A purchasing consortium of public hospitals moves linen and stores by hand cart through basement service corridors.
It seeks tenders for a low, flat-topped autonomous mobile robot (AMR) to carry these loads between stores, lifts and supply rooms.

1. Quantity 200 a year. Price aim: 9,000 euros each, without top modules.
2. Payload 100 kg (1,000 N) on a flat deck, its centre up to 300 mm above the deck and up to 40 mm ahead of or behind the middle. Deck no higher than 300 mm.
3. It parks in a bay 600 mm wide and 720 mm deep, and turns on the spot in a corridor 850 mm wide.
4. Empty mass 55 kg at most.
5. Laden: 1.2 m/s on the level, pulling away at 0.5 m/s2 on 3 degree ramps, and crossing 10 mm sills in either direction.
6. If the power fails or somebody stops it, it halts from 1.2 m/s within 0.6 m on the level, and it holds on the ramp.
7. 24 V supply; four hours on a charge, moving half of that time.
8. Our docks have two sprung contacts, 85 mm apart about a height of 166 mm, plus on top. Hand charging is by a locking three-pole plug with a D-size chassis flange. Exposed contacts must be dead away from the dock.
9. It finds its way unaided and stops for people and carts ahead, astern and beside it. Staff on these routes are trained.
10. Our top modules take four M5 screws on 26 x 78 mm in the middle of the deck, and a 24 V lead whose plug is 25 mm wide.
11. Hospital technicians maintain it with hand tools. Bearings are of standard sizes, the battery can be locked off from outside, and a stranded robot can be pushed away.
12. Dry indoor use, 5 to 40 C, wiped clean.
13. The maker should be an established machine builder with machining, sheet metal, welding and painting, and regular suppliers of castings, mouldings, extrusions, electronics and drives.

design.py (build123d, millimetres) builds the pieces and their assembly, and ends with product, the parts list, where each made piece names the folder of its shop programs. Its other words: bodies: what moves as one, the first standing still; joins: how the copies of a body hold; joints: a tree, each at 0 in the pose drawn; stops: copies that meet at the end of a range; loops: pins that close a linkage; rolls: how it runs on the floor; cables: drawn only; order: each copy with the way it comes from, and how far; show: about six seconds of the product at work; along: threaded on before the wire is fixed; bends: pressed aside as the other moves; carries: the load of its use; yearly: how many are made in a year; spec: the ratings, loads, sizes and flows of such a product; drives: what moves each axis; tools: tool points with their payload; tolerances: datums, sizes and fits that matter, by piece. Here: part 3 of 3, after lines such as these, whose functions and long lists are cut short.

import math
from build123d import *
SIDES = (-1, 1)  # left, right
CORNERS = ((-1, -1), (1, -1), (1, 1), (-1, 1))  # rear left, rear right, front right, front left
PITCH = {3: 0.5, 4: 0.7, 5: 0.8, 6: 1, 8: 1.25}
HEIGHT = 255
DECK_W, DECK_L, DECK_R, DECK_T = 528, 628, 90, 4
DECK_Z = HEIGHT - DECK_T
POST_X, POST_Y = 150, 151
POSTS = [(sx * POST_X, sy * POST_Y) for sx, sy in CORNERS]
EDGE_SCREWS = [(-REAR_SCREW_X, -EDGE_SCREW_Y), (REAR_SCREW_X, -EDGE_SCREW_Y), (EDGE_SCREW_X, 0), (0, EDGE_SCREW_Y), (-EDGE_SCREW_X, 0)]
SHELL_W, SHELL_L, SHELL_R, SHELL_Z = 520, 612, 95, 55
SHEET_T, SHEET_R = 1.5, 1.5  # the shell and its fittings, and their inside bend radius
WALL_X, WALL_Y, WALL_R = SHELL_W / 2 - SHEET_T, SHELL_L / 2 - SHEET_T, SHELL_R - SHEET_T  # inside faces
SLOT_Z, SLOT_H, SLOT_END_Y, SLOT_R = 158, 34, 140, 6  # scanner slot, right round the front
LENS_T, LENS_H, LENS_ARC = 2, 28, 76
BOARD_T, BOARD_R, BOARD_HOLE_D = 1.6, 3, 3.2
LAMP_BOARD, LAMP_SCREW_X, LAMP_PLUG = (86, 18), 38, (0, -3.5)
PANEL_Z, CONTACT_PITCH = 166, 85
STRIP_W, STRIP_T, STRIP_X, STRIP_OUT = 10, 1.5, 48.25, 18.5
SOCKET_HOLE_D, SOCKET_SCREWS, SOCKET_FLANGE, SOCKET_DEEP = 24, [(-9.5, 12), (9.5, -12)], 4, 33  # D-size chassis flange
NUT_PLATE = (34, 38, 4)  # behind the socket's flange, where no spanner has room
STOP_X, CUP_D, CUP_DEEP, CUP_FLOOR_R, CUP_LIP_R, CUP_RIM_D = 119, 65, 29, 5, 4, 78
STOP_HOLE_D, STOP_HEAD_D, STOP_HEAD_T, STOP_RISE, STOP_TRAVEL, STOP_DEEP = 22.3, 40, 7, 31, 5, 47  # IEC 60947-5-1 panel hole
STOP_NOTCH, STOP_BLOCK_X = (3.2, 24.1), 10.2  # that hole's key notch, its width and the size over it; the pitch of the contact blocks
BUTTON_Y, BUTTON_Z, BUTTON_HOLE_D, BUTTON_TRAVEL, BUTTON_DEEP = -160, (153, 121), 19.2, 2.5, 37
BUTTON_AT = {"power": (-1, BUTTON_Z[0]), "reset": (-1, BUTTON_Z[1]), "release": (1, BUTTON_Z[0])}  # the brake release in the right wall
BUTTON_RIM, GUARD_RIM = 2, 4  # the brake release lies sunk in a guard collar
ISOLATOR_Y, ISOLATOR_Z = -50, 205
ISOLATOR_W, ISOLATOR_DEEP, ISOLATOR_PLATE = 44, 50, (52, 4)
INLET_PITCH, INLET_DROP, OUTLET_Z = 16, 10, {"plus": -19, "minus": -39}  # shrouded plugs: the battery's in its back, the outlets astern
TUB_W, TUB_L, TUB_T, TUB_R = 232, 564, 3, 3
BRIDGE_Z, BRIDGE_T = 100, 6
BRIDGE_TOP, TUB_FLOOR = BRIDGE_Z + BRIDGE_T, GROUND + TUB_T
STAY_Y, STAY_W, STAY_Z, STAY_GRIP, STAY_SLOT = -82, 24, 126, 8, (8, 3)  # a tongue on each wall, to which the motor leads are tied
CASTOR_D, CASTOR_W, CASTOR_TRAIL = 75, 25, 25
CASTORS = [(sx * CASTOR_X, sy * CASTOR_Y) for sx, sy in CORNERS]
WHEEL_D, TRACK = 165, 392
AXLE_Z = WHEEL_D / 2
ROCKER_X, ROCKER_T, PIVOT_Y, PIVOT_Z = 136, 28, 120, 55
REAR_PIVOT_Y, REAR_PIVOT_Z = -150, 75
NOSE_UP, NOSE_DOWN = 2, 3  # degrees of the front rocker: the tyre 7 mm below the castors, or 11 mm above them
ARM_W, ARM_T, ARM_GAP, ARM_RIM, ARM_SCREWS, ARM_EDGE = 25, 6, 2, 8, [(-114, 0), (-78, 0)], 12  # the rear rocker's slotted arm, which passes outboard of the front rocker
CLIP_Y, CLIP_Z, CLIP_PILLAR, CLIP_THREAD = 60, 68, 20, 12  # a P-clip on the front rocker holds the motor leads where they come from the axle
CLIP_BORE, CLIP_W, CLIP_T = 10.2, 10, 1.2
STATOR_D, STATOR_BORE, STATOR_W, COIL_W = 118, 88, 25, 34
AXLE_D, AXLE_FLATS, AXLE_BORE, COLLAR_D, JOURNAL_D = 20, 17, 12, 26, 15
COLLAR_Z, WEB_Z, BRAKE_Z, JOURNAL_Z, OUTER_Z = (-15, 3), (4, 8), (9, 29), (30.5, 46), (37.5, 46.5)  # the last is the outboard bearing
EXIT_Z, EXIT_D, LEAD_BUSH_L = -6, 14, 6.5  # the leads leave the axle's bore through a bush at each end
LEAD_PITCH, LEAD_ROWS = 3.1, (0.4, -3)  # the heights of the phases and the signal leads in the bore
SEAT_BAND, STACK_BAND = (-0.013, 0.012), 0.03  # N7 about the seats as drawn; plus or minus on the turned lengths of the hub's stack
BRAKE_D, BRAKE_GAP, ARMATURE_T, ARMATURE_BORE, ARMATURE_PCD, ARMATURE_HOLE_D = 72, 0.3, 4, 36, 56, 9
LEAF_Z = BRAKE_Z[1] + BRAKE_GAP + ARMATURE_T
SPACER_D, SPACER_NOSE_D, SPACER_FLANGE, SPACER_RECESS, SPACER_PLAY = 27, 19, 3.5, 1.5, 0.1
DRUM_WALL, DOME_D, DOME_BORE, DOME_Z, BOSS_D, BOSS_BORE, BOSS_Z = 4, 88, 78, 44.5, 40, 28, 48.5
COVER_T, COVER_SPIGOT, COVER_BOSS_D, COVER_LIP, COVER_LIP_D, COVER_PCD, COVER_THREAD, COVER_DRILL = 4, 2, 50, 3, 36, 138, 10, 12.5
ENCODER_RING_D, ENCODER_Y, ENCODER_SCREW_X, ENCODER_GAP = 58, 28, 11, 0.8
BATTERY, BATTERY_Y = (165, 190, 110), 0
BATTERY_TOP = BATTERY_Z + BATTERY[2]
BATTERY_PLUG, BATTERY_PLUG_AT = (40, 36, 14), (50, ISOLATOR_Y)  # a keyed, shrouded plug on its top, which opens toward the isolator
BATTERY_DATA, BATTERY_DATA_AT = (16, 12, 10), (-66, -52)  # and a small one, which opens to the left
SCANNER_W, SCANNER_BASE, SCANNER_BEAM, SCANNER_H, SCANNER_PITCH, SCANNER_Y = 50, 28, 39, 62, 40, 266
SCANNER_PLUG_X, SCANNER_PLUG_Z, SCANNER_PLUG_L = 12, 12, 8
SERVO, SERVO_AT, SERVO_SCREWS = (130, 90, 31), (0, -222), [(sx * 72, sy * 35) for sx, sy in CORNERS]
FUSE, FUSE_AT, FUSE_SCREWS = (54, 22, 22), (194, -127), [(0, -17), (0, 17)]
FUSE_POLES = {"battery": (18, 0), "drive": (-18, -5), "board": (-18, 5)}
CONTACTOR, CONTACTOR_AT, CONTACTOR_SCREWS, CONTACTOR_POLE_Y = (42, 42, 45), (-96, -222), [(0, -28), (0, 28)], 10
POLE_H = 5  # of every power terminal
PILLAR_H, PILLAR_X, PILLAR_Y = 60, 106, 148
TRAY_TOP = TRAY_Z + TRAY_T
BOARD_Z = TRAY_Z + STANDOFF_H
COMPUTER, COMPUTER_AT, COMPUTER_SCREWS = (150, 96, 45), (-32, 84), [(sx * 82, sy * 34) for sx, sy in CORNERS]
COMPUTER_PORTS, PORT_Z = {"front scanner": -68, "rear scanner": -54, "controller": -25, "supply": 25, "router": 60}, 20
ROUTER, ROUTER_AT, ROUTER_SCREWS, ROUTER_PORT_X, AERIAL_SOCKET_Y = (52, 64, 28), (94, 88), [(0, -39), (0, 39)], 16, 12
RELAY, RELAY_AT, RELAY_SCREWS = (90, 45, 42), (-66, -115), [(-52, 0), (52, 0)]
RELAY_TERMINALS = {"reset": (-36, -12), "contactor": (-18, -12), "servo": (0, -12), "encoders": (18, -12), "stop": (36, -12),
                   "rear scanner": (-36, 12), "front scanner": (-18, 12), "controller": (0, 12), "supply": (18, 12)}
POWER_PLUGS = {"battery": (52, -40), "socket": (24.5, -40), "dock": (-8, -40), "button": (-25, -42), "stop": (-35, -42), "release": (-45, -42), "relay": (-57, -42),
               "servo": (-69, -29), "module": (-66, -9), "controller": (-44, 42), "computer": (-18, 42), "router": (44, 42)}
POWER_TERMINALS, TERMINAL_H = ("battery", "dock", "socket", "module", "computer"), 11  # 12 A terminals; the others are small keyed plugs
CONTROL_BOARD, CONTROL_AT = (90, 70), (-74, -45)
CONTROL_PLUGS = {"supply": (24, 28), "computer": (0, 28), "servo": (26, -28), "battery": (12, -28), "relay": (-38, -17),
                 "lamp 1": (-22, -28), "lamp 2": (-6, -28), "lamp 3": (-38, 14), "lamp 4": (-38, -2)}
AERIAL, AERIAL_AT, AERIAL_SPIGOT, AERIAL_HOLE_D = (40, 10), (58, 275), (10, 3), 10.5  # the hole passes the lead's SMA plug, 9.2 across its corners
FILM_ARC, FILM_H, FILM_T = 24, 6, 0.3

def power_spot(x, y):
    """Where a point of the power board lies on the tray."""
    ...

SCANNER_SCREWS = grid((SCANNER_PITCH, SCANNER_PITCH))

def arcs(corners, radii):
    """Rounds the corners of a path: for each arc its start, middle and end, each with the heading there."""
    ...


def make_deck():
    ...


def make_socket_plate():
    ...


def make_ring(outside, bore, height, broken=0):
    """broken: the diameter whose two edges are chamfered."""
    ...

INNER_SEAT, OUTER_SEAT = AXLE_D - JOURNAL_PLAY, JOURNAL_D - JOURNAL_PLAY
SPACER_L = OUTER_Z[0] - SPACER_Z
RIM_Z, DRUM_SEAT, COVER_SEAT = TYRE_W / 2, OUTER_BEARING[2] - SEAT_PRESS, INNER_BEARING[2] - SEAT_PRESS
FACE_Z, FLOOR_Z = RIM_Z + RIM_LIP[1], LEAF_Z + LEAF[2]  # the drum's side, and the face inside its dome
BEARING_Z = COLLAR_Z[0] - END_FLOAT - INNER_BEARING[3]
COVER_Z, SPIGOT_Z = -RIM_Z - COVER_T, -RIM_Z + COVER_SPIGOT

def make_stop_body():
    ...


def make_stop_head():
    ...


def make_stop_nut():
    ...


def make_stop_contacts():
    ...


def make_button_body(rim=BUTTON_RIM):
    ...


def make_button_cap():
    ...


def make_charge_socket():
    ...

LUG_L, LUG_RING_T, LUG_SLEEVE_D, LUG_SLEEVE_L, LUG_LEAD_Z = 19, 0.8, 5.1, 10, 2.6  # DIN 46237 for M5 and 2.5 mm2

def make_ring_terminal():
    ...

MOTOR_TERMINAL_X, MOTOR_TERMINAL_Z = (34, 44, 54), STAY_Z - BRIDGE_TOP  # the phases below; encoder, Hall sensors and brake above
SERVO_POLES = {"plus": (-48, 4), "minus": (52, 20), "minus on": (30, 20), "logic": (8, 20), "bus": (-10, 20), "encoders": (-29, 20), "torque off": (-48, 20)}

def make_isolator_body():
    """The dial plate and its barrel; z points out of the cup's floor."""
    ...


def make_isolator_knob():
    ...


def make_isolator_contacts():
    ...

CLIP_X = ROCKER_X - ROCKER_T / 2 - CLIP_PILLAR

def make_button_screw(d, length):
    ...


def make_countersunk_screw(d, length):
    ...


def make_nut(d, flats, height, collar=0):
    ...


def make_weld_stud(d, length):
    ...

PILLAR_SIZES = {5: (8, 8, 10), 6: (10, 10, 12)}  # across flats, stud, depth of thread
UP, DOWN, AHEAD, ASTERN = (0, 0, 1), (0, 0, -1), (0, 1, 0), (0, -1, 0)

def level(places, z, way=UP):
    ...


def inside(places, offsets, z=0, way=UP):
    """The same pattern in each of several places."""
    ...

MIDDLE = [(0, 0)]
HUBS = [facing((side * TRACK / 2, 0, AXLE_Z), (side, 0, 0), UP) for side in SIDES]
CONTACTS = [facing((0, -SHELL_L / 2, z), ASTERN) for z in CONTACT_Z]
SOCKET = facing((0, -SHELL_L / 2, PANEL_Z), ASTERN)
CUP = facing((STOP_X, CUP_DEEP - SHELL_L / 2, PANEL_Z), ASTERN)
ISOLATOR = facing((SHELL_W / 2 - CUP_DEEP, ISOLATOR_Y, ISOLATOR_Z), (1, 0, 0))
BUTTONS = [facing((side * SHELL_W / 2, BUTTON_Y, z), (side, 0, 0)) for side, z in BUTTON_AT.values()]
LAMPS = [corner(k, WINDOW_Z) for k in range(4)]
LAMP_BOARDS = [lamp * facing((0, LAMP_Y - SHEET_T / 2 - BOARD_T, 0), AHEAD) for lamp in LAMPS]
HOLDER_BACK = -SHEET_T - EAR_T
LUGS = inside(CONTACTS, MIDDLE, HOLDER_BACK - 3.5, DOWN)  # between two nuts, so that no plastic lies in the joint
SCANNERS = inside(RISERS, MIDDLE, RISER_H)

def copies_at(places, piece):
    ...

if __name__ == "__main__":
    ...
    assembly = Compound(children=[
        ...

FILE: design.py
        *copies_at(inside(CONTACTS, MIDDLE, STRIP_OUT - STRIP_T - 0.01, DOWN), make_weld_stud(5, 35)),  # Terminal stud
        *copies_at(inside(CONTACTS, MIDDLE, HOLDER_BACK, DOWN), make_ring(10, 5.3, 1)),  # Strip washer
        *copies_at(inside(CONTACTS, MIDDLE, HOLDER_BACK - 1, DOWN), make_nut(5, 8, 2.5)),  # Strip nut
        *copies_at(LUGS, make_ring_terminal()),  # Ring terminal
        *copies_at(inside(LUGS, MIDDLE, LUG_RING_T), make_nut(5, 8, 4.7, 1.5)),  # Terminal nut
        SOCKET * make_charge_socket(),  # Charge socket-1
        *copies_at(inside([SOCKET], SOCKET_SCREWS), make_button_screw(3, 10)),  # Socket screw
        SOCKET * Location((0, 0, -SHEET_T - SOCKET_FLANGE - NUT_PLATE[2])) * make_socket_plate(),  # Socket plate-1
        CUP * make_stop_body(),  # Stop button body-1
        CUP * make_stop_head(),  # Stop button head-1
        CUP * Location((0, 0, -SHEET_T - 6)) * make_stop_nut(),  # Stop button nut-1
        CUP * make_stop_contacts(),  # Stop button contacts-1
        ISOLATOR * make_isolator_body(),  # Isolator body-1
        ISOLATOR * make_isolator_knob(),  # Isolator knob-1
        ISOLATOR * Location((0, 0, -SHEET_T - 6)) * make_stop_nut(),  # Isolator nut-1
        ISOLATOR * make_isolator_contacts(),  # Isolator contacts-1
        BUTTONS[0] * make_button_body(),  # Power button body-1
        BUTTONS[0] * make_button_cap(),  # Power button cap-1
        BUTTONS[0] * Location((0, 0, -SHEET_T - 3)) * make_nut(19, 22, 3),  # Power button nut-1
        BUTTONS[1] * make_button_body(),  # Reset button body-1
        BUTTONS[1] * make_button_cap(),  # Reset button cap-1
        BUTTONS[1] * Location((0, 0, -SHEET_T - 3)) * make_nut(19, 22, 3),  # Reset button nut-1
        BUTTONS[2] * make_button_body(GUARD_RIM),  # Release button body-1
        BUTTONS[2] * make_button_cap(),  # Release button cap-1
        BUTTONS[2] * Location((0, 0, -SHEET_T - 3)) * make_nut(19, 22, 3),  # Release button nut-1
        Location((0, 0, DECK_Z)) * make_deck(),  # Deck-1
        *copies_at(level(POSTS, HEIGHT), make_countersunk_screw(5, 10)),  # Post screw
        *copies_at(level(EDGE_SCREWS, HEIGHT), make_countersunk_screw(4, 8)),  # Edge screw
    ])


# ---------------------------------------------------------------- product


def made(name, material, finish, **words):
    return {name: {"folder": name.lower().replace(" ", "_"), "material": material, "finish": finish, **words}}


def unit(name, sold_as, material, finish, grams, *threads, **words):
    return {name: {"bought": sold_as, "material": material, "finish": finish, "grams": grams, **({"threads": list(threads)} if threads else {}), **words}}


def thread(d, z0, z1, at=(0, 0), male=False, pitch=None):
    return {"male": male, "d": d, "pitch": pitch or PITCH[d], "from": [*at, z0], "to": [*at, z1]}


def push_button(name, action):
    sold_as = f"stainless {action} push button switch, M19 barrel, 24 V 5 A"
    return {**unit(f"{name} body", sold_as, "stainless steel 304", "stainless steel", 21.6, thread(19, 0, -16, male=True, pitch=1)),
            **unit(f"{name} cap", sold_as, "stainless steel 304", "stainless steel", 3.6),
            **unit(f"{name} nut", sold_as, "nickel brass", "nickel", 4.2, thread(19, 0, 3, pitch=1))}


def pillar(name, d, height, grams):
    _, stud, deep = PILLAR_SIZES[d]
    return unit(name, f"brass hexagon spacer pillar M{d}, {height} long, stud and tapped end", "brass", "brass", grams, thread(d, 0, -stud, male=True), thread(d, height, height - deep))


def named(name, *numbers):
    return [f"{name}-{n}" for n in numbers]


def every(name, count):
    return named(name, *range(1, count + 1))


def share(name, k, each):
    """The copies that belong to the k-th of several like units."""
    return named(name, *range((k - 1) * each + 1, k * each + 1))


def one_each(k, *names):
    return [f"{name}-{k}" for name in names]


def put(copies, way=None, travel=300, **words):
    return {"put": [copies] if isinstance(copies, str) else copies, **({"from": list(way), "travel": travel} if way else {}), **words}


def put_by(copies, *moves):
    return put(copies, path=[list(move) for move in moves])


WHITE, GREY, STEEL, SHEET = "#e4e6e6 paint", "dark grey paint", "mild steel S235", "steel DC01"
ALLOY = "aluminium 6061-T6"
CASTOR = "AGV swivel castor 75 x 25, polyurethane wheel, double ball race, 100 high, 75 kg"
MOTOR = "frameless outer-rotor torque motor 130 x 25, 24 V, 350 W peak, 0.8 N m/A, 8 N m rated, 20 N m peak, Hall sensors"
BRAKE = "permanent-magnet power-off brake 9 N m, 24 V 12 W, bore 20, 72 x 25, its armature riveted to a spring ring"
ISOLATOR_NAME = "two-pole rotary battery isolator switch 63 A, 48 V, 22 mm mount, detents at off and on, handle for a padlock, shrouded plugs"
SHIM_NAME = "shim ring 20 x 28 x 0.5, steel, DIN 988"
ENCODER = "magnetic ring encoder 58 x 50, 4096 lines, 5 V"
STOP = "emergency stop button 22 mm, 40 mm low head, twist release, 3 NC"
HANDS = {1: "left", 2: "right"}
CASTOR_NAMES = {1: "rear left", 2: "rear right", 3: "front right", 4: "front left"}

PIECES = {
    **made("Deck", ALLOY, "#1f1d1c paint"),
    **made("Shell", SHEET, WHITE), **made("Stop cup", SHEET, WHITE), **made("Slot plate", SHEET, WHITE), **made("Slot wall", SHEET, WHITE),
    **made("End tab", STEEL, WHITE), **made("Side tab", STEEL, WHITE), **made("Shell foot", STEEL, WHITE), **made("Lamp bracket", SHEET, WHITE),
    **made("Side rib", STEEL, WHITE), **made("Rear rib", STEEL, WHITE),
    **made("Lens", "acrylic", "#8d918e plastic"),
    **made("Contact holder", "acetal (POM)", "white plastic"), **made("Charging strip", "brass C260", "brass"), **made("Socket plate", STEEL, "zinc steel"),
    **made("Tub", STEEL, GREY), **made("Bulkhead", STEEL, GREY), **made("Battery pan", STEEL, GREY),
    **made("Front bridge", STEEL, GREY), **made("Rear bridge", STEEL, GREY),
    **made("Post", STEEL, GREY), **made("Post cap", STEEL, GREY), **made("Deck rail", STEEL, GREY), **made("Pivot boss", STEEL, GREY),
    **made("Battery clamp", STEEL, "zinc steel"), **made("Battery pad", "foam", "black foam"), **made("Scanner riser", SHEET, "zinc steel"),
    **made("Electronics tray", "aluminium 5052-H32", "aluminium"),
    **made("Power board", "FR4", "green plastic"), **made("Controller board", "FR4", "green plastic"), **made("Lamp board", "FR4", "white plastic"),
    **made("Rocker", ALLOY, "aluminium"), **made("Rear rocker", ALLOY, "aluminium"), **made("Slotted arm", STEEL, "zinc steel"), **made("Arm spacer", STEEL, "zinc steel"),
    **made("Axle cap", STEEL, "zinc steel"), **made("Castor carrier", STEEL, "zinc steel"),
    **made("Pivot shaft", "hardened shaft steel", "steel"), **made("Rubber buffer", "rubber NR", "black rubber"),
    **made("Axle", "steel C45", "blackened steel"), **made("Axle washer", "steel C45", "blackened steel"),
    **made("Wheel drum", ALLOY, "aluminium"), **made("Hub cover", ALLOY, "aluminium"),
    **made("Brake spacer", "stainless steel 303", "stainless steel"),  # not magnetic, so it draws no flux from the brake
    **unit("Castor plate", CASTOR, "zinc steel", "zinc steel", 153), **unit("Castor fork", CASTOR, "zinc steel", "zinc steel", 194),
    **unit("Castor wheel", CASTOR, "rubber", "#3b3a30 rubber", 87),
    **unit("Motor stator", MOTOR, "electrical steel M270-35A", "copper", 1350, *(thread(3, *WEB_Z, (side * ENCODER_SCREW_X, ENCODER_Y)) for side in SIDES)),
    **unit("Motor rotor", MOTOR, "steel", "nickel", 400),
    **unit("Brake body", BRAKE, "steel", "blackened steel", 480),
    **unit("Brake armature", BRAKE, "steel", "steel", 90), **unit("Brake spring", BRAKE, "spring steel", "blackened spring steel", 5.3, flexible=True),
    **unit("Encoder head", ENCODER, "PBT", "black plastic", 6), **unit("Encoder ring", ENCODER, "ferrite", "dark grey plastic", 16),
    **unit("Tyre", "polyurethane tyre ring 165 x 45, for bonding on a 146 rim, 85 Shore A, 150 kg", "polyurethane", "black rubber", 245),
    **unit("Pivot bush", "flanged composite bush 20 x 23 x 11.5, flange 30", "mild steel strip with sintered bronze and PTFE lining", "tin-plated steel", 12),
    **unit("Axle roller", "bronze bush ISO 4379 C 20 x 26 x 15, CuSn8P", "phosphor bronze", "bronze", 28),
    **unit("Axle key", "parallel key DIN6885 A 6 x 6 x 25, steel C45", "steel C45", "bright steel", 6.7),
    **unit("Lead bush", "nylon cable bush for a 14 mm hole, bore 12.2, rounded mouth", "PA6", "black plastic", 0.35),
    **unit("Shaft circlip", "shaft circlip DIN 471 20 x 1.2, groove 19 x 1.3", "spring steel", "blackened spring steel", 1.3, flexible=True),
    **unit("Bearing circlip", "bore circlip DIN 472 32 x 1.2, groove 33.7 x 1.3", "spring steel", "blackened spring steel", 2.3, flexible=True),
    **unit("Pivot shim", SHIM_NAME, "steel", "bright steel", 1.2), **unit("Brake shim", SHIM_NAME, "steel", "bright steel", 1.2),
    **unit("Battery", "LiFePO4 battery pack 24 V 20 Ah with BMS protection and thermistor, 60 A peak, shrouded plug, CAN", "ABS", "#27508f plastic", 5000),
    **unit("Laser scanner", "2D laser scanner (lidar), 270 degrees, 10 m, Ethernet, 24 V 4 W, two PNP field outputs, four inputs that select the field set", "PC", "black plastic", 130, *(thread(3, 0, 7, p) for p in SCANNER_SCREWS)),
    **unit("Servo drive", "two-channel servo drive 24 V, 2 x 15 A (30 A peak), CAN, logic supply, two-channel safe torque off, encoder and Hall repeat outputs, brake outputs with a release input", "aluminium", "black paint", 430),
    **unit("Fuse block", "covered two-way fuse block 32 V, MIDI fuse 50 A and blade fuse 15 A on one input", "PA6", "black plastic", 45),
    **unit("Drive contactor", "DC contactor 50 A with mirror contact, coil 24 V 3 W with suppressor", "PBT", "black plastic", 130),
    **unit("Isolator body", ISOLATOR_NAME, "PA6", "yellow plastic", 16, thread(22, -9, -SHEET_T, male=True, pitch=1.5)), **unit("Isolator knob", ISOLATOR_NAME, "PA6", "red plastic", 13),
    **unit("Isolator nut", ISOLATOR_NAME, "PA6", "grey plastic", 4, thread(22, 0, 6, pitch=1.5)), **unit("Isolator contacts", ISOLATOR_NAME, "PA6", "black plastic", 110),
    **unit("Safety relay", "configurable two-channel safety relay 24 V 4 W, twelve inputs, speed and direction monitor for two axes, monitored reset, contactor feedback, four safe and eight PNP outputs", "PA6", "yellow plastic", 260),

    **unit("Navigation computer", "fanless industrial computer 12 V 20 W, three Ethernet ports, serial port", "aluminium", "dark grey paint", 850),
    **unit("Wireless router", "industrial wireless router 12 V 3 W", "aluminium", "#30506e paint", 150),
    **unit("Aerial", "self-adhesive Wi-Fi puck aerial 40 x 10 with SMA lead", "ABS", "black plastic", 18),
    **unit("Film aerial", "clear self-adhesive Wi-Fi film aerial 38 x 6 with SMA lead", "PET", "clear", 0.1),
    **unit("Cable tie", "cable tie 3.6 x 140, nylon, 180 N", "pa66", "natural white nylon", 0.71, flexible=True),
    **unit("Holder washer", "large washer ISO 7093 M4, 4.3 x 12 x 1", "steel", "zinc steel", 0.8),
    **unit("Charge socket", "locking power chassis socket, D flange, 3 pole, 20 A", "PA6", "#dcb918 plastic", 14),
    **unit("Stop button body", STOP, "pa6", "black plastic", 12, thread(22, -9, -0.5, male=True, pitch=1.5)),
    **unit("Stop button head", STOP, "pa6", "#c42f33 plastic", 14),
    **unit("Stop button nut", STOP, "pa6", "grey plastic", 4, thread(22, 0, 6, pitch=1.5)),
    **unit("Stop button contacts", STOP, "pa6", "grey plastic", 28),
    **push_button("Power button", "latching"), **push_button("Reset button", "momentary"), **push_button("Release button", "guarded momentary"),
    **unit("Holder stud", "weld stud M4 x 12, ISO 13918 PT, steel 4.8, copper plated", STEEL, "copper plated steel", 1.04, thread(4, 2, 12, male=True)),  # S235 stands for class 4.8
    **unit("Terminal stud", "weld stud M5 x 35, ISO 13918 PT, brass CuZn37", "brass C260", "brass", 5, thread(5, 2, 35, male=True)),
    **unit("Ring terminal", "insulated ring terminal M5, 1.5 to 2.5 mm2", "copper", "blue plastic", 1.1),
    **pillar("Tray pillar", 6, PILLAR_H, 43), **pillar("Clip pillar", 5, CLIP_PILLAR, 9),
    **unit("Lead clip", "nylon P-clip for a 10 mm cable bundle, 10 wide, hole 5.3", "PA6", "black plastic", 0.9, flexible=True),
    **unit("Grommet", "rubber grommet for a 30 mm hole, 30 x 24, 2 mm panel", "rubber", "black rubber", 4.2, flexible=True),
    "Socket screw": {"bought": "ISO7380 M3x10", "finish": "zinc steel"},
    "Post screw": {"bought": "ISO10642 M5x10", "finish": "blackened steel"},
    **{name: {"bought": sold_as} for name, sold_as in {
        "Inboard bearing inner ring": "BEARING 6004", "Inboard bearing outer ring": "BEARING 6004",
        "Outboard bearing inner ring": "BEARING 6002", "Outboard bearing outer ring": "BEARING 6002",
        "Castor bolt": "ISO7380 M8x20", "Castor locknut": "ISO7040 M8", "Carrier screw": "ISO4762 M8x20", "Arm screw": "ISO7380 M8x25", "Clip screw": "ISO7380 M5x10",
        "Cap screw": "ISO4762 M6x25", "Shaft set screw": "ISO4026 M6x8",
        "Encoder screw": "ISO4762 M3x6", "Brake spring screw": "ISO7380 M4x8", "Drum plug": "ISO7380 M6x8", "Axle screw": "ISO10642 M6x16",
        "Cover screw": "ISO7380 M4x12", "Bracket screw": "ISO4762 M5x8", "Riser screw": "ISO4762 M5x6", "Scanner screw": "ISO7380 M3x6",
        "Power part screw": "ISO4762 M4x8", "Tray screw": "ISO7380 M6x10", "Clinch nut": "CLINCH M4", "Board standoff": "STANDOFF M3x8",
        "Unit screw": "ISO4762 M4x10", "Board screw": "ISO7380 M3x6", "Foot screw": "ISO4762 M6x12", "Lamp screw": "ISO7380 M3x5",
        "Foot washer": "ISO7089 M6", "Lamp nut": "CLINCH M3", "Holder nut": "ISO10511 M4", "Strip washer": "ISO7089 M5", "Strip nut": "ISO4035 M5",
        "Terminal nut": "ISO7040 M5", "Edge screw": "ISO10642 M4x8"}.items()},
}


def held(*faces):
    """Turned faces, each as (a diameter on it, z), that keep STACK_BAND to the piece's first datum."""
    return [{"at": [0, d / 2, z], "place": STACK_BAND} for d, z in faces]


# The hub's stack sets the encoder's gap, and keeps the washer and the spacer clear of the axle's end and shoulder
ON_RIM, IN_DRUM_SEAT, IN_COVER_SEAT = [0, COVER_PCD / 2, -RIM_Z], [0, DRUM_SEAT / 2, OUTER_Z[1] - 1], [0, COVER_SEAT / 2, BEARING_Z + 1]
TOLERANCES = {
    "Axle": {"datums": [[0, COLLAR_D / 2 - 1, COLLAR_Z[1]], [0, INNER_SEAT / 2, BRAKE_Z[0]]], "features": held((JOURNAL_D + 2, JOURNAL_Z[0]), (JOURNAL_D - 4, JOURNAL_Z[1]))},
    "Brake spacer": {"datums": [[0, SPACER_NOSE_D / 2 - 1, SPACER_L], [0, (JOURNAL_D + SPACER_PLAY) / 2, SPACER_L / 2]], "features": held((AXLE_D - 1, SPACER_RECESS))},
    "Wheel drum": {"datums": [ON_RIM, IN_DRUM_SEAT], "features": [*held((DOME_BORE - 2, FLOOR_Z), (BOSS_BORE + 2, OUTER_Z[1])), {"at": IN_DRUM_SEAT, "size": list(SEAT_BAND)}]},
    "Hub cover": {"datums": [ON_RIM, IN_COVER_SEAT], "features": [*held((COVER_BOSS_D + 4, SPIGOT_Z)), {"at": IN_COVER_SEAT, "size": list(SEAT_BAND)}]},
}

BODIES = {"frame": ["Tub-1"], "stop button": ["Stop button head-1"], "isolator": ["Isolator knob-1"]}
JOINTS = [{"name": "stop button", "type": "slide", "on": "frame", "moves": "stop button", "at": [STOP_X, CUP_DEEP - SHELL_L / 2 - STOP_RISE, PANEL_Z], "axis": [0, 1, 0], "range": [0, STOP_TRAVEL]},
          {"name": "isolator", "type": "hinge", "on": "frame", "moves": "isolator", "at": [SHELL_W / 2 - CUP_DEEP, ISOLATOR_Y, ISOLATOR_Z], "axis": [-1, 0, 0], "range": [0, 90]}]
for name, (side, z) in BUTTON_AT.items():
    BODIES[f"{name} button"] = [f"{name.capitalize()} button cap-1"]
    JOINTS += [{"name": f"{name} button", "type": "slide", "on": "frame", "moves": f"{name} button", "at": [side * SHELL_W / 2, BUTTON_Y, z], "axis": [-side, 0, 0], "range": [0, BUTTON_TRAVEL]}]

# Screws in tapped holes go in with medium threadlocker
# Frame: MAG fillet welds, the pan spot welded. Shell: TIG, its ribs and feet stitched, its lamp brackets spot welded; studs by capacitor discharge.
WELDS = [("Battery pan-1", "Tub-1"), ("Front bridge-1", "Tub-1"), ("Rear bridge-1", "Tub-1"), *((c, "Tub-1") for c in every("Bulkhead", 2) + every("Pivot boss", 4)),
         *zip(every("Post", 4), ["Rear bridge-1"] * 2 + ["Front bridge-1"] * 2), *zip(every("Post cap", 4), every("Post", 4)),
         *zip(named("Deck rail", 1, 2, 2, 1), every("Post", 4)), *(("Slot wall-1", p) for p in every("Slot plate", 2)),
         *((c, "Shell-1") for c in [*every("Stop cup", 2), *every("Slot plate", 2), *every("End tab", 3), *every("Side tab", 2), *every("Shell foot", 4), *every("Lamp bracket", 4),
                                    *every("Side rib", 2), "Rear rib-1"]),
         *(("Shell-1", stud) for stud in every("Holder stud", 4)), *zip(every("Terminal stud", 2), every("Charging strip", 2))]
JOINS = [[a, b, "weld"] for a, b in WELDS]
JOINS += [[c, "Electronics tray-1", "press"] for c in every("Clinch nut", 8) + every("Board standoff", 10)]
JOINS += [["Grommet-1", "Bulkhead-1", "snap"]]
JOINS += [[nut, f"Lamp bracket-{k}", "press"] for k in range(1, 5) for nut in share("Lamp nut", k, 2)]
JOINS += [[tie, "Tub-1", "tie"] for tie in every("Cable tie", 2)]
TAPED = [*((c, "Shell-1") for c in every("Lens", 4)), *((c, "Battery clamp-1") for c in every("Battery pad", 2)), *((c, "Front bridge-1") for c in every("Rubber buffer", 2)),
         ("Aerial-1", "Slot plate-1"), ("Film aerial-1", "Lens-2")]
JOINS += [[a, b, "glue"] for a, b in TAPED]

# The frame stands on the four rockers' pivots; the floor alone moves the rockers. A full load's centre may lie from 100 mm behind the deck's to 75 ahead
# when it is up to 150 mm above the deck, and 50 mm either way when it is 300 above: then all six wheels stay down when the brakes close.
# Off that zone, from 24 kg on the deck's front edge or 37 kg on its rear edge, the frame leans onto the rockers' stops.
# At 146 kg the two tyres carry 625 N, and 530 N at the least within that zone; with a rear castor on a high spot each keeps 210 N or more.
# Speeding up at 0.5 m/s2 on a slope of 3 degrees takes 175 N. The brakes give 218 N: with the rolling drag they stop it from 1.2 m/s in 0.44 m,
# or in 0.47 m astern with the load at the back and a friction of 0.4. At a friction of 0.7 a sill of 10 mm is climbed nose first at 0.1 m/s,
# wherever the load stands; astern it takes a run of 0.3 to 0.6 m/s, so routes cross sills nose first.
STOPS, LOOPS, DRIVES, BENDS, FRONT_CASTORS = [], [], [], [], {1: 4, 2: 3}


def carried(k):
    """What a rocker carries of castor k."""
    return [*one_each(k, "Castor carrier", "Castor plate"), *share("Carrier screw", k, 2), *share("Castor bolt", k, 4), *share("Castor locknut", k, 4)]


for (k, hand), side in zip(HANDS.items(), SIDES):
    BODIES[f"{hand} rocker"] = [*one_each(k, "Rocker", "Axle cap", "Axle", "Axle key", "Axle roller", "Motor stator", "Encoder head", "Brake body", "Brake shim", "Brake spacer",
                                          "Axle washer", "Axle screw", "Inboard bearing inner ring", "Outboard bearing inner ring", "Clip pillar", "Lead clip", "Clip screw"),
                                *share("Pivot bush", k, 2), *share("Lead bush", k, 2), *share("Cap screw", k, 2), *share("Encoder screw", k, 2), *carried(FRONT_CASTORS[k])]
    BODIES[f"{hand} rear rocker"] = [*one_each(k, "Rear rocker", "Arm spacer", "Slotted arm"), *share("Arm screw", k, 2), *share("Pivot bush", k + 2, 2), *carried(k)]
    BODIES[f"{hand} wheel"] = [*one_each(k, "Wheel drum", "Tyre", "Motor rotor", "Brake spring", "Hub cover", "Encoder ring", "Inboard bearing outer ring", "Outboard bearing outer ring", "Bearing circlip"),
                               *share("Brake spring screw", k, 3), *share("Drum plug", k, 3), *share("Cover screw", k, 6)]
    BODIES[f"{hand} armature"] = [f"Brake armature-{k}"]
    JOINTS += [{"name": f"{hand} rocker", "type": "hinge", "on": "frame", "moves": f"{hand} rocker", "at": [side * ROCKER_X, PIVOT_Y, PIVOT_Z], "axis": [1, 0, 0], "range": [-NOSE_DOWN, NOSE_UP], "holds_by": "load"},
               {"name": f"{hand} rear rocker", "type": "hinge", "on": "frame", "moves": f"{hand} rear rocker", "at": [side * ROCKER_X, REAR_PIVOT_Y, REAR_PIVOT_Z], "axis": [1, 0, 0]},
               {"name": f"{hand} wheel", "type": "hinge", "on": f"{hand} rocker", "moves": f"{hand} wheel", "at": [side * TRACK / 2, 0, AXLE_Z], "axis": [-1, 0, 0]},
               {"name": f"{hand} brake", "type": "slide", "on": f"{hand} wheel", "moves": f"{hand} armature", "at": [side * (TRACK / 2 + LEAF_Z), 0, AXLE_Z], "axis": [-side, 0, 0], "range": [0, BRAKE_GAP]}]
    LOOPS += [{"between": [f"{hand} rear rocker", f"{hand} rocker"], "type": "slot", "at": [side * (ROCKER_X + ROCKER_T / 2 + ARM_GAP + ARM_T / 2), 0, AXLE_Z], "axis": [1, 0, 0], "along": [0, 1, 0]}]
    JOINS += [[f"{a}-{k}", f"{b}-{k}", how] for a, b, how in (
        ("Tyre", "Wheel drum", "glue"), ("Motor rotor", "Wheel drum", "glue"), ("Encoder ring", "Hub cover", "glue"),
        ("Inboard bearing outer ring", "Hub cover", "press"), ("Outboard bearing outer ring", "Wheel drum", "press"))]
    JOINS += [[bush, f"Axle-{k}", "glue"] for bush in share("Lead bush", k, 2)]
    JOINS += [[bush, f"{rocker}-{k}", "press"] for rocker, pair in (("Rocker", k), ("Rear rocker", k + 2)) for bush in share("Pivot bush", pair, 2)]
    STOPS += [{"joint": f"{hand} rocker", "at": NOSE_UP, "between": one_each(k, "Rocker", "Rubber buffer")}, {"joint": f"{hand} rocker", "at": -NOSE_DOWN, "between": [f"Axle-{k}", "Tub-1"]},
              {"joint": f"{hand} brake", "at": BRAKE_GAP, "between": one_each(k, "Brake armature", "Brake body")}]
    BENDS += [one_each(k, "Brake spring", "Brake armature")]
    DRIVES += [{"joint": f"{hand} wheel", "by": one_each(k, "Motor stator", "Motor rotor"), "rated": 8, "peak": 20, "speed": 1020, "brake": True}]  # direct drive, 170 rpm: 1.47 m/s
for k, where in CASTOR_NAMES.items():
    x, y = CASTORS[k - 1]
    BODIES |= {f"{where} fork": [f"Castor fork-{k}"], f"{where} castor": [f"Castor wheel-{k}"]}
    JOINTS += [{"name": f"{where} swivel", "type": "hinge", "on": where.split()[1] + (" rear rocker" if y < 0 else " rocker"), "moves": f"{where} fork", "at": [x, y, BRIDGE_Z], "axis": [0, 0, 1]},
               {"name": f"{where} castor", "type": "hinge", "on": f"{where} fork", "moves": f"{where} castor", "at": [x, y - CASTOR_TRAIL, CASTOR_D / 2], "axis": [-1, 0, 0]}]


def rocker_steps(rocker, end, castor, side, *fittings):
    """Builds a rocker on the bench, with its bushes, castor and fittings, and hangs it on that end of a pivot shaft."""
    out = (side, 0, 0)
    return [
        {"group": f"carrier {castor}", "steps": [
            put(f"Castor carrier-{castor}"), put(one_each(castor, "Castor plate", "Castor fork", "Castor wheel"), DOWN, 120),
            *(put_by(bolt, (0, 0, -25), (sx * 60, 0, 0)) for bolt, (sx, _) in zip(share("Castor bolt", castor, 4), CORNERS)),
            put(share("Castor locknut", castor, 4), UP)]},
        {"group": f"rocker {end}", "steps": [
            put(rocker), put(f"Pivot bush-{2 * end - 1}", (-1, 0, 0), 30), put(f"Pivot bush-{2 * end}", (1, 0, 0), 30), *fittings,
            put_by(f"@carrier {castor}", (0, 0, 1), (side * 130, 0, 0)), put(share("Carrier screw", castor, 2), UP, 50)]},
        put(f"@rocker {end}", out, 150), put(f"Pivot shim-{end}", out, 100), put(f"Shaft circlip-{end}", out, 100)]


def drive_module(k, side):
    """Builds one hub on the bench, hangs that side's rockers on the frame, and passes the axle through both."""
    out, back = (side, 0, 0), (-side, 0, 0)
    return [
        {"group": f"drum {k}", "steps": [
            put(f"Wheel drum-{k}"), put(one_each(k, "Outboard bearing inner ring", "Outboard bearing outer ring"), back, 90), put(f"Bearing circlip-{k}", back, 90), put(f"Tyre-{k}", back, 90),
            put(one_each(k, "Brake spring", "Brake armature"), back, 90), put(share("Brake spring screw", k, 3), back, 90), put(f"Motor rotor-{k}", back, 60)]},
        {"group": f"cover {k}", "steps": [put(f"Hub cover-{k}"), put(one_each(k, "Inboard bearing inner ring", "Inboard bearing outer ring"), out, 30), put(f"Encoder ring-{k}", out, 20)]},
        {"group": f"hub {k}", "steps": [
            put(f"Axle-{k}"), put(f"Axle key-{k}", DOWN, 30), put(f"Lead bush-{2 * k - 1}", UP, 30), put(f"Lead bush-{2 * k}", back, 30),
            put(f"Motor stator-{k}", out, 80), put(f"Encoder head-{k}", back, 100), put(share("Encoder screw", k, 2), back, 100),
            put(f"Brake body-{k}", out, 60), put(f"Brake shim-{k}", out, 30), put(f"Brake spacer-{k}", out, 30),
            put(f"@drum {k}", out, 90),  # it slides over a mandrel that is screwed into the axle's end and keeps the magnets off the stator
            put(f"Axle washer-{k}", out, 20), put(f"Axle screw-{k}", out, 30), put(f"@cover {k}", back, 80), put(share("Cover screw", k, 6), back, 80), put(share("Drum plug", k, 3), out, 30),
            put(f"Axle roller-{k}", back, 70)]},
        *rocker_steps(f"Rocker-{k}", k, FRONT_CASTORS[k], side, put(f"Clip pillar-{k}", back, 30)),
        *rocker_steps(f"Rear rocker-{k}", k + 2, k, side, put(f"Arm spacer-{k}", out, 30), put(f"Slotted arm-{k}", out, 30), put(share("Arm screw", k, 2), out, 40)),
        put(f"@hub {k}", out, 150), put(f"Axle cap-{k}", DOWN, 100), put(share("Cap screw", k, 2), DOWN, 100),
        put_by(f"Lead clip-{k}", (-side * 20, 0, 0), (0, 0, 200)), put_by(f"Clip screw-{k}", (-side * 30, 0, 0), (0, 0, 200))]


def lamp(k):
    inward = (-CORNERS[k - 1][0], -CORNERS[k - 1][1], 0)
    return [put(f"Lens-{k}", UP, 60), put_by(f"Lamp board-{k}", [10 * v for v in inward], (0, 0, 60)), put_by(share("Lamp screw", k, 2), [15 * v for v in inward], (0, 0, 60))]


def from_inside(copies, way, travel=40):
    """Brought down into the open shell, then pushed against its wall."""
    return put_by(copies, [travel * v for v in way], (0, 0, 200))


ORDER = [  # frame and shell are each coated after their last weld, before anything else goes on
    put("Tub-1"), put_by(named("Pivot boss", 1, 3), (20, 0, 0), (0, 0, 100)), put_by(named("Pivot boss", 2, 4), (-20, 0, 0), (0, 0, 100)),
    put("Battery pan-1", UP), put(every("Bulkhead", 2), UP), put(["Front bridge-1", "Rear bridge-1"], UP),
    put(every("Post", 4), UP), put(every("Post cap", 4), UP, 40), put(every("Deck rail", 2), UP, 60),
    put(every("Rubber buffer", 2), DOWN, 100), put(every("Pivot shaft", 2), (1, 0, 0), 420),
    *drive_module(1, -1), *drive_module(2, 1), put(named("Shaft set screw", 1, 2), UP), put(named("Shaft set screw", 3, 4), DOWN, 100),
    put_by("Grommet-1", (0, 45, 0), (20, 0, 0), (0, 0, 250)),
    *({"group": f"scanner {k}", "steps": [put(f"Scanner riser-{k}"), put(f"Laser scanner-{k}", way, 30), put(share("Scanner screw", k, 4), back, 30)]} for k, way, back in ((1, UP, DOWN), (2, DOWN, UP))),
    put("@scanner 1", UP), put(share("Riser screw", 1, 2), UP), put("@scanner 2", ASTERN, 100), put(share("Riser screw", 2, 2), DOWN, 100),
    {"group": "clamp", "steps": [put("Battery clamp-1"), put(every("Battery pad", 2), DOWN, 50)]}, put("Battery-1", UP), put("@clamp", UP), put(every("Bracket screw", 2), UP),
    put(["Servo drive-1", "Fuse block-1", "Drive contactor-1"], UP), put(every("Power part screw", 8), UP),
    put(every("Cable tie", 2), in_place="tied"), put(every("Tray pillar", 4), UP),
    {"group": "tray", "steps": [
        put("Electronics tray-1"), put(every("Clinch nut", 8), DOWN, 30), put(every("Board standoff", 10), DOWN, 30),
        put(["Navigation computer-1", "Wireless router-1", "Safety relay-1"], UP, 30), put(every("Unit screw", 8), UP, 100),
        put(["Power board-1", "Controller board-1"], UP, 100), put(every("Board screw", 10), UP, 100)]},
    put("@tray", UP), put(every("Tray screw", 4), UP),
    {"group": "slot", "steps": [put("Slot plate-1"), put("Slot wall-1", UP, 20), put("Slot plate-2", UP, 20)]},
    *({"group": f"strip {k}", "steps": [put(f"Charging strip-{k}"), put(f"Terminal stud-{k}", AHEAD, 30)]} for k in (1, 2)),
    *({"group": f"bracket {k}", "steps": [put(f"Lamp bracket-{k}"), put(share("Lamp nut", k, 2), (*CORNERS[k - 1], 0), 20)]} for k in range(1, 5)),
    {"group": "shell", "steps": [
        put("Shell-1"), put("Stop cup-1", ASTERN, 50), put("Stop cup-2", (1, 0, 0), 50), put("@slot", UP, 150), put(every("Shell foot", 4), DOWN, 100),
        put([*every("Side rib", 2), "Rear rib-1"], DOWN, 50), from_inside(every("Holder stud", 4), AHEAD),
        *(put(f"@bracket {k}", UP, 60) for k in range(1, 5)), put(every("End tab", 3) + every("Side tab", 2), UP, 20),
        *(step for k in range(1, 5) for step in lamp(k)), put_by("Film aerial-1", (-5, 5, 0), (0, 0, 60)), put_by("Aerial-1", (0, 0, 10), (0, 60, 0)),
        from_inside(every("Contact holder", 2), AHEAD, 60), from_inside(every("Holder washer", 4), AHEAD, 60), from_inside(every("Holder nut", 4), AHEAD, 60),
        put("@strip 1", ASTERN, 50), put("@strip 2", ASTERN, 50),
        *(from_inside(every(name, 2), AHEAD) for name in ("Strip washer", "Strip nut", "Ring terminal", "Terminal nut")),
        from_inside("Charge socket-1", AHEAD), from_inside("Socket plate-1", AHEAD), put(every("Socket screw", 2), ASTERN, 30),
        put(["Stop button body-1", "Stop button head-1"], ASTERN, 70), from_inside("Stop button nut-1", AHEAD), from_inside("Stop button contacts-1", AHEAD),
        put(["Isolator body-1", "Isolator knob-1"], (1, 0, 0), 70), from_inside("Isolator nut-1", (-1, 0, 0)), from_inside("Isolator contacts-1", (-1, 0, 0)),  # it stays off until the deck is on
        put(["Power button body-1", "Power button cap-1"], (-1, 0, 0), 50), put(["Reset button body-1", "Reset button cap-1"], (-1, 0, 0), 50),
        from_inside(["Power button nut-1", "Reset button nut-1"], (1, 0, 0), 50),
        put(["Release button body-1", "Release button cap-1"], (1, 0, 0), 50), from_inside("Release button nut-1", (-1, 0, 0), 50)]},
    put("@shell", UP), put(every("Foot washer", 4), UP), put(every("Foot screw", 4), UP), put("Deck-1", UP, 30), put(every("Post screw", 4) + every("Edge screw", 5), UP, 30),
]


def lay(d, corners, body="frame"):
    """Points and headings along straight runs, with bends of a little over three diameters."""
    bends = arcs(corners, [3.2 * d] * len(corners))
    first, last = ((Vector(b) - Vector(a)).normalized() for a, b in (corners[:2], corners[-2:]))
    stations = [(Vector(corners[0]), first), *(station for bend in bends for station in bend[::2]), (Vector(corners[-1]), last)]
    return [[body, [round(v, 2) for v in point], [round(v, 3) for v in way]] for point, way in stations]


def cable(d, colour, *corners):
    return {"d": d, "finish": f"{colour} rubber", "through": lay(d, corners)}


def over(start, z, end, *via):
    """Up from one terminal, along at height z, and down on the other."""
    return [start, *((x, y, z) for x, y, *_ in (start, *via, end)), end]


def down_to(z, end, *via):
    return [*((x, y, z) for x, y, *_ in (*via, end)), end]


def spot(at, offset, z):
    return (at[0] + offset[0], at[1] + offset[1], z)


def power_plug(name, beside=0):
    x, y = POWER_PLUGS[name]
    return (*power_spot(x + beside, y), BOARD_Z + BOARD_T + TERMINAL_H * (name in POWER_TERMINALS))


def control_plug(name):
    return spot(CONTROL_AT, CONTROL_PLUGS[name], BOARD_Z + BOARD_T)


def servo_pole(name):
    return spot(SERVO_AT, SERVO_POLES[name], BRIDGE_TOP + SERVO[2] + POLE_H)


def relay_terminal(name):
    return spot(RELAY_AT, RELAY_TERMINALS[name], TRAY_TOP + RELAY[2] + POLE_H)


def fuse_pole(name):
    return spot(FUSE_AT, FUSE_POLES[name], BRIDGE_TOP + FUSE[2] + POLE_H)


def contactor_pole(x, y):
    return spot(CONTACTOR_AT, (x, y), BRIDGE_TOP + CONTACTOR[2] + POLE_H)


def isolator_outlet(pole, y=None):
    """The outlet, or the point in line with it at y."""
    x, at, z = point_in(ISOLATOR, -ISOLATOR_W / 2 - POLE_H, -INLET_DROP, OUTLET_Z[pole])
    return (x, at if y is None else y, z)


def computer_port(name, y=None):
    """The port, or the point in line with it at y."""
    return (COMPUTER_AT[0] + COMPUTER_PORTS[name], COMPUTER_AT[1] - COMPUTER[1] / 2 - POLE_H if y is None else y, TRAY_TOP + PORT_Z)


def router_port(side, y=None):
    return (ROUTER_AT[0] + side * ROUTER_PORT_X, ROUTER_AT[1] - ROUTER[1] / 2 - POLE_H if y is None else y, TRAY_TOP + PORT_Z)


def aerial_socket(side):
    return spot(ROUTER_AT, (0, side * AERIAL_SOCKET_Y), TRAY_TOP + ROUTER[2] + POLE_H)


def point_in(place, *point):
    return tuple((place * Location(point)).position)


def scanner_plug(k, side, y=None):
    """The data (-1) or the supply and field (1) plug of the front or rear scanner, or the point in line with it at y."""
    x, at, z = point_in(SCANNERS[k - 1], side * SCANNER_PLUG_X, -SCANNER_W / 2 - SCANNER_PLUG_L, SCANNER_PLUG_Z)
    return (x, at if y is None else y, z)


def motor_cables(k, side):
    """Six leads in two rows of three: from the servo drive to the tie, round a free loop beside the battery to the rocker's clip, and through the hollow axle."""
    rim, (phases, signals) = STATOR_BORE / 2, LEAD_ROWS
    z = EXIT_Z - signals
    leads = [(3, "orange", phases, column, [(rim, column * LEAD_PITCH, EXIT_Z - phases)]) for column in (-1, 0, 1)]
    leads += [(3, "grey", signals, 1, [(30, LEAD_PITCH, z), (30, ENCODER_Y, z), (7, ENCODER_Y, z)]), (2.5, "violet", signals, 0, [(rim, 0, z)]),
              (2.5, "black", signals, -1, [(28, -LEAD_PITCH, z), (28, -LEAD_PITCH, BRAKE_Z[0])])]
    for d, colour, row, column, end in leads:
        ahead = -side * column
        y, high = ahead * LEAD_PITCH, STAY_Z + (phases + signals) / 2 - row
        terminal_x, tie_x, loop_x = side * MOTOR_TERMINAL_X[ahead + 1], side * (TUB_W / 2 - TUB_T - 1.5 * LEAD_PITCH + y), side * (CLIP_X - CLIP_T - CLIP_BORE / 2 + y)
        lane = -134 - 1.2 * y
        fixed = [(terminal_x, SERVO_AT[1] + SERVO[1] / 2 + POLE_H, high), (terminal_x, lane, high), (tie_x, lane, high), (tie_x, STAY_Y + STAY_W / 2, high)]
        turn = CLIP_Y + 22 - row
        loop = [(loop_x, CLIP_Y / 2, high), (loop_x, turn, high), (loop_x, turn, AXLE_Z + row), (loop_x, y, AXLE_Z + row)]
        moving = [*loop, *(point_in(HUBS[k - 1], *p) for p in [(row, column * LEAD_PITCH, EXIT_Z - row), *end])]
        yield {"d": d, "finish": f"{colour} rubber", "through": lay(d, fixed) + lay(d, moving, f"{HANDS[k]} rocker")}


def battery_lead(side, colour):
    """Plus (-1) or minus (1): from the battery's plug to the isolator."""
    start = spot(BATTERY_PLUG_AT, (BATTERY_PLUG[0] / 2, BATTERY_Y + side * INLET_PITCH / 2), BATTERY_TOP + BATTERY_PLUG[2] / 2)
    end = point_in(ISOLATOR, side * INLET_PITCH / 2, -INLET_DROP, -ISOLATOR_DEEP - POLE_H)
    return cable(5, colour, start, (POST_X, *start[1:]), (POST_X, *end[1:]), end)


def lamp_cable(k, z, *via):
    start, off = (point_in(LAMP_BOARDS[k - 1], *LAMP_PLUG, -back) for back in (0, 22))
    return cable(3, "white", start, off, *down_to(z, control_plug(f"lamp {k}"), *via))


UPPER_LUG, LOWER_LUG = (point_in(lug, LUG_L, 0, LUG_LEAD_Z) for lug in LUGS)
SOCKET_TABS, STOP_TERMINALS, THIRD_CONTACT = point_in(SOCKET, 0, 0, -SOCKET_DEEP), *(point_in(CUP, x, 17, -STOP_DEEP) for x in (-STOP_BLOCK_X / 2, STOP_BLOCK_X))
POWER_TABS, RESET_TABS, RELEASE_TABS = (point_in(button, 0, 0, -BUTTON_DEEP) for button in BUTTONS)
BATTERY_BUS = spot(BATTERY_DATA_AT, (-BATTERY_DATA[0] / 2, BATTERY_Y), BATTERY_TOP + BATTERY_DATA[2] / 2)
PUCK = (*AERIAL_AT, SLOT_Z - SLOT_H / 2 - AERIAL_SPIGOT[1])
FILM = [point_in(LAMPS[1], 0, WALL_R - LENS_T - FILM_T - back, z) for back, z in ((0, 0), (6, 0), (6, -22))]

# Rails
#   battery  24 V, 20 Ah, 60 A peak, through its plug and the isolator to the fuse block: 50 A for the drives (6 mm2), 15 A for the power board (2.5 mm2)
#   drive    24 V, 30 A peak, from the 50 A fuse through the drive contactor to the servo drive; 150 ohms on the power board charge its capacitors first
#   switched 24 V, 8 A, from the power board's main relay, which the power button closes: converters, safety rail, the servo drive's logic, module outlet (5 A)
#   safety   24 V, 0.7 A, a fused branch of the switched rail: the safety relay and, by way of its terminals, both scanners and the contactor's coil; the pilot
#   12 V, 3 A from the power board's first converter: computer, and the controller board with its 5 V, 3.3 V and lamps
#   12 V, 3 A from its second converter: router
#   charge   29.2 V, 7 A, through blocking diodes and the 10 A charge fuse: from the shrouded socket, or from the strips (2.5 mm2)
#            through the charge relay's closed contact, which lets a flat robot charge and which the controller opens to end the charge;
#            2.2 kilohms across the strips drain the diodes' leakage, so off the dock they are dead and read as no dock
# Loads and inputs
#   each motor (10 A at 8 N m, 25 A at 20 N m, 14 V of back EMF at 170 rpm): one channel of the servo drive, three orange FEP cores of 2.5 mm2
#   its Hall sensors and its encoder (5 V): that channel's feedback inputs, violet and grey cables
#   each brake (24 V, 0.5 A): that channel's brake output, black cable; safe torque off or the loss of the drive rail closes it
#   release button: only while it is held, and through the stop button's third closed contact, it feeds the drive's brake release input from the battery
#            or a charger (2 A fuse), also when the robot is off; letting go or striking the stop closes the brakes
#   pilot: 24 V through 1 kilohm to the socket's third pole and back by another core; a charger's plug grounds it, and a broken core reads as a charger
#   safety relay, inputs, all 24 V: stop button (two closed contacts, yellow cable), two field outputs from each scanner, the contactor's mirror contact,
#            the controller's docking request, and by its supply cable the release button and the pilot: it can't drive with the brakes released or a charger in
#   safety relay, speed monitor: both wheels' encoder and Hall signals, repeated by the servo drive, grey cable
#   safety relay, outputs: the contactor's coil, both safe-torque-off inputs of the servo drive, a status contact to the controller, four field selects to each scanner
#   field sets, chosen by the wheels' speed and direction: 0.8 m beyond the leading end, or 0.2 m below 0.3 m/s; the turning circle and 0.1 m more when the wheels
#            run against each other; for docking, only on the controller's request and below 0.1 m/s astern, the rear field is cut back to the shell across the dock's width
#   reset button: the safety relay's reset input; releasing the stop alone starts nothing, nor does a reset while the contactor is welded
#   scanners: the computer's Ethernet ports, blue cables; corner lamps: the controller board's lamp outputs, white cables
#   controller board: serial line to the computer, CAN to the servo drive and to the battery (charge, current, temperature);
#            its supply cable brings the voltages of the strips and the battery, and works the charge relay; its own relay gives the docking request
# No lead passes through the tray, which lifts off unplugged
# The front scanner's supply and field cable follows the tub's left wall, clear of the wheel, and is tied to the front tray pillar and the wall's tongue
CABLES = [
    battery_lead(-1, "red"), battery_lead(1, "black"),
    cable(5, "red", isolator_outlet("plus"), isolator_outlet("plus", FUSE_AT[1]), fuse_pole("battery")),
    cable(5, "red", *over(fuse_pole("drive"), 174, contactor_pole(0, CONTACTOR_POLE_Y), (176, -187), (-70, -187))),
    cable(5, "red", *over(contactor_pole(0, -CONTACTOR_POLE_Y), 174, servo_pole("plus"))),
    cable(5, "black", isolator_outlet("minus"), *down_to(isolator_outlet("minus")[2], servo_pole("minus"), isolator_outlet("minus", -202))),
    cable(4, "red", *over(fuse_pole("board"), 218, power_plug("battery", 2.5), (150, power_plug("battery", 2.5)[1]))),
    cable(4, "black", *over(servo_pole("minus on"), 239, power_plug("battery", -2.5))),
    cable(4, "red", UPPER_LUG, (40, *UPPER_LUG[1:]), *down_to(UPPER_LUG[2], power_plug("dock", -2.5), (40, -250), (80, -110))),
    cable(4, "black", LOWER_LUG, (52, *LOWER_LUG[1:]), *down_to(216, power_plug("dock", 2.5), (52, LOWER_LUG[1]), (76, -100))),
    cable(6, "black", SOCKET_TABS, (0, -250, PANEL_Z), *down_to(224, power_plug("socket"), (0, -250), (20, -200), (70, -80))),
    cable(3, "black", POWER_TABS, (-205, *POWER_TABS[1:]), *down_to(200, power_plug("button"), (-205, BUTTON_Y), (-170, -180), (60, -180))),
    cable(3, "black", RELEASE_TABS, (205, *RELEASE_TABS[1:]), *down_to(204, power_plug("release"), (205, BUTTON_Y), (185, -108))),
    cable(3, "yellow", THIRD_CONTACT, (THIRD_CONTACT[0], -214, THIRD_CONTACT[2]), *down_to(211, power_plug("stop"), (THIRD_CONTACT[0], -214), (130, -130))),
    cable(3, "black", RESET_TABS, (-188, *RESET_TABS[1:]), *down_to(228, relay_terminal("reset"), (-188, BUTTON_Y), (-160, -174), (-125, -174))),
    cable(4, "yellow", STOP_TERMINALS, (STOP_TERMINALS[0], -214, STOP_TERMINALS[2]), *down_to(246, relay_terminal("stop"), (STOP_TERMINALS[0], -214))),
    cable(4, "grey", *over(relay_terminal("contactor"), 230, contactor_pole(14, 0))),
    cable(4, "yellow", *over(relay_terminal("servo"), 230, servo_pole("torque off"))),
    cable(4, "grey", *over(relay_terminal("encoders"), 230, servo_pole("encoders"))),
    cable(4, "grey", *over(power_plug("relay"), 231, relay_terminal("supply"))),
    cable(3, "grey", *over(relay_terminal("controller"), 225, control_plug("relay"), (-72, -60))),
    cable(4, "grey", *over(power_plug("servo"), 194, servo_pole("logic"))),
    cable(4, "black", *over(power_plug("controller"), 204, control_plug("supply"))),
    cable(3, "violet", *over(control_plug("servo"), 218, servo_pole("bus"), (-10, -80))),
    cable(3, "violet", BATTERY_BUS, (-140, *BATTERY_BUS[1:]), *down_to(196, control_plug("battery"), (-140, BATTERY_BUS[1]), (-90, -55))),
    cable(4, "grey", computer_port("controller"), computer_port("controller", 12), *down_to(214, control_plug("computer"), computer_port("controller", 12))),
    cable(4, "black", computer_port("supply"), computer_port("supply", 12), *down_to(214, power_plug("computer"), computer_port("supply", 12))),
    cable(5, "blue", computer_port("router"), computer_port("router", 14), router_port(-1, 14), router_port(-1)),
    cable(3, "black", router_port(1), router_port(1, 25), *down_to(212, power_plug("router"), router_port(1, 25))),
    cable(5, "blue", scanner_plug(1, -1), scanner_plug(1, -1, 180), (-122, 180, 131), (-122, 110, 131), (-142, 70, 131), (-142, 13, 131), (-142, 13, 188), computer_port("front scanner", 13), computer_port("front scanner")),
    cable(5, "blue", scanner_plug(2, -1), scanner_plug(2, -1, -196), (-92, -196, 60), (-92, -98, 60), (-92, -98, 144), (-150, -98, 144), (-150, 4, 144), (-150, 4, 188),
          computer_port("rear scanner", 4), computer_port("rear scanner")),
    cable(4, "black", scanner_plug(1, 1), scanner_plug(1, 1, 170), (-122, 170, 120), (-122, -84, 120), (-138, -84, 146), *down_to(230, relay_terminal("front scanner"), (-138, -84))),
    cable(4, "black", scanner_plug(2, 1), scanner_plug(2, 1, -184), (-85, -184, 60), (-85, -105, 60), (-85, -105, 138), (-138, -105, 138), *down_to(230, relay_terminal("rear scanner"), (-138, -105))),
    lamp_cable(1, 238, (-120, -190)), lamp_cable(2, 244, (130, -240), (-90, -240)), lamp_cable(3, 236, (120, 185), (-112, 150)), lamp_cable(4, 243, (-124, 180), (-124, -20)),
    cable(3, "black", PUCK, (*AERIAL_AT, 126), (AERIAL_AT[0], 167, 126), *down_to(214, aerial_socket(1), (AERIAL_AT[0], 167))),
    cable(1.2, "grey", *FILM, (168, -180, FILM[-1][2]), *down_to(223, aerial_socket(-1), (168, -120), (168, 60))),
    *motor_cables(1, -1), *motor_cables(2, 1),
]

SWIVELS = [f"{where} swivel" for where in CASTOR_NAMES.values()]

SHOW = [
    {"move": {"power button": BUTTON_TRAVEL}, "light": True, "seconds": 0.4},
    {"move": {"reset button": BUTTON_TRAVEL}, "seconds": 0.2},
    {"move": {"roll": 650, "reset button": 0}, "seconds": 1.8},
    {"move": {name: round(math.degrees(math.atan2(y, x))) for name, (x, y) in zip(SWIVELS, CASTORS)}, "seconds": 0.6},
    {"move": {"left wheel": -215, "right wheel": 215}, "seconds": 1},
    {"move": {"roll": 550, **{name: math.copysign(180, y) for name, (x, y) in zip(SWIVELS, CASTORS)}}, "seconds": 0.6},
    {"move": {"roll": 0}, "seconds": 1.5},
    {"move": {"stop button": STOP_TRAVEL, "left brake": BRAKE_GAP, "right brake": BRAKE_GAP}, "seconds": 0.3},
]

product = {
    "name": "Heavy-load flat-top AMR",
    "yearly": 200,
    "pieces": PIECES,
    "tolerances": TOLERANCES,
    "bodies": BODIES,
    "joins": JOINS,
    "joints": JOINTS,
    "stops": STOPS,
    "loops": LOOPS,
    "bends": BENDS,
    "drives": DRIVES,
    "tools": [{"on": "Deck-1", "at": [0, 0, HEIGHT], "payload_kg": 100}],
    "rolls": {"along": [0, 1, 0], "wheels": [[f"{hand} wheel", f"Tyre-{k}"] for k, hand in HANDS.items()] + [[f"{where} castor", f"Castor wheel-{k}"] for k, where in CASTOR_NAMES.items()]},
    "carries": [{"on": ["Deck-1"], "newtons": 1000}],
    "cables": CABLES,
    "order": ORDER,
    "show": SHOW,
    "spec": {"size": [DECK_L / 2 + SHELL_L / 2 + STRIP_OUT, DECK_W, HEIGHT], "grams": 40000, "volts": 24, "run_hours": 4},
}
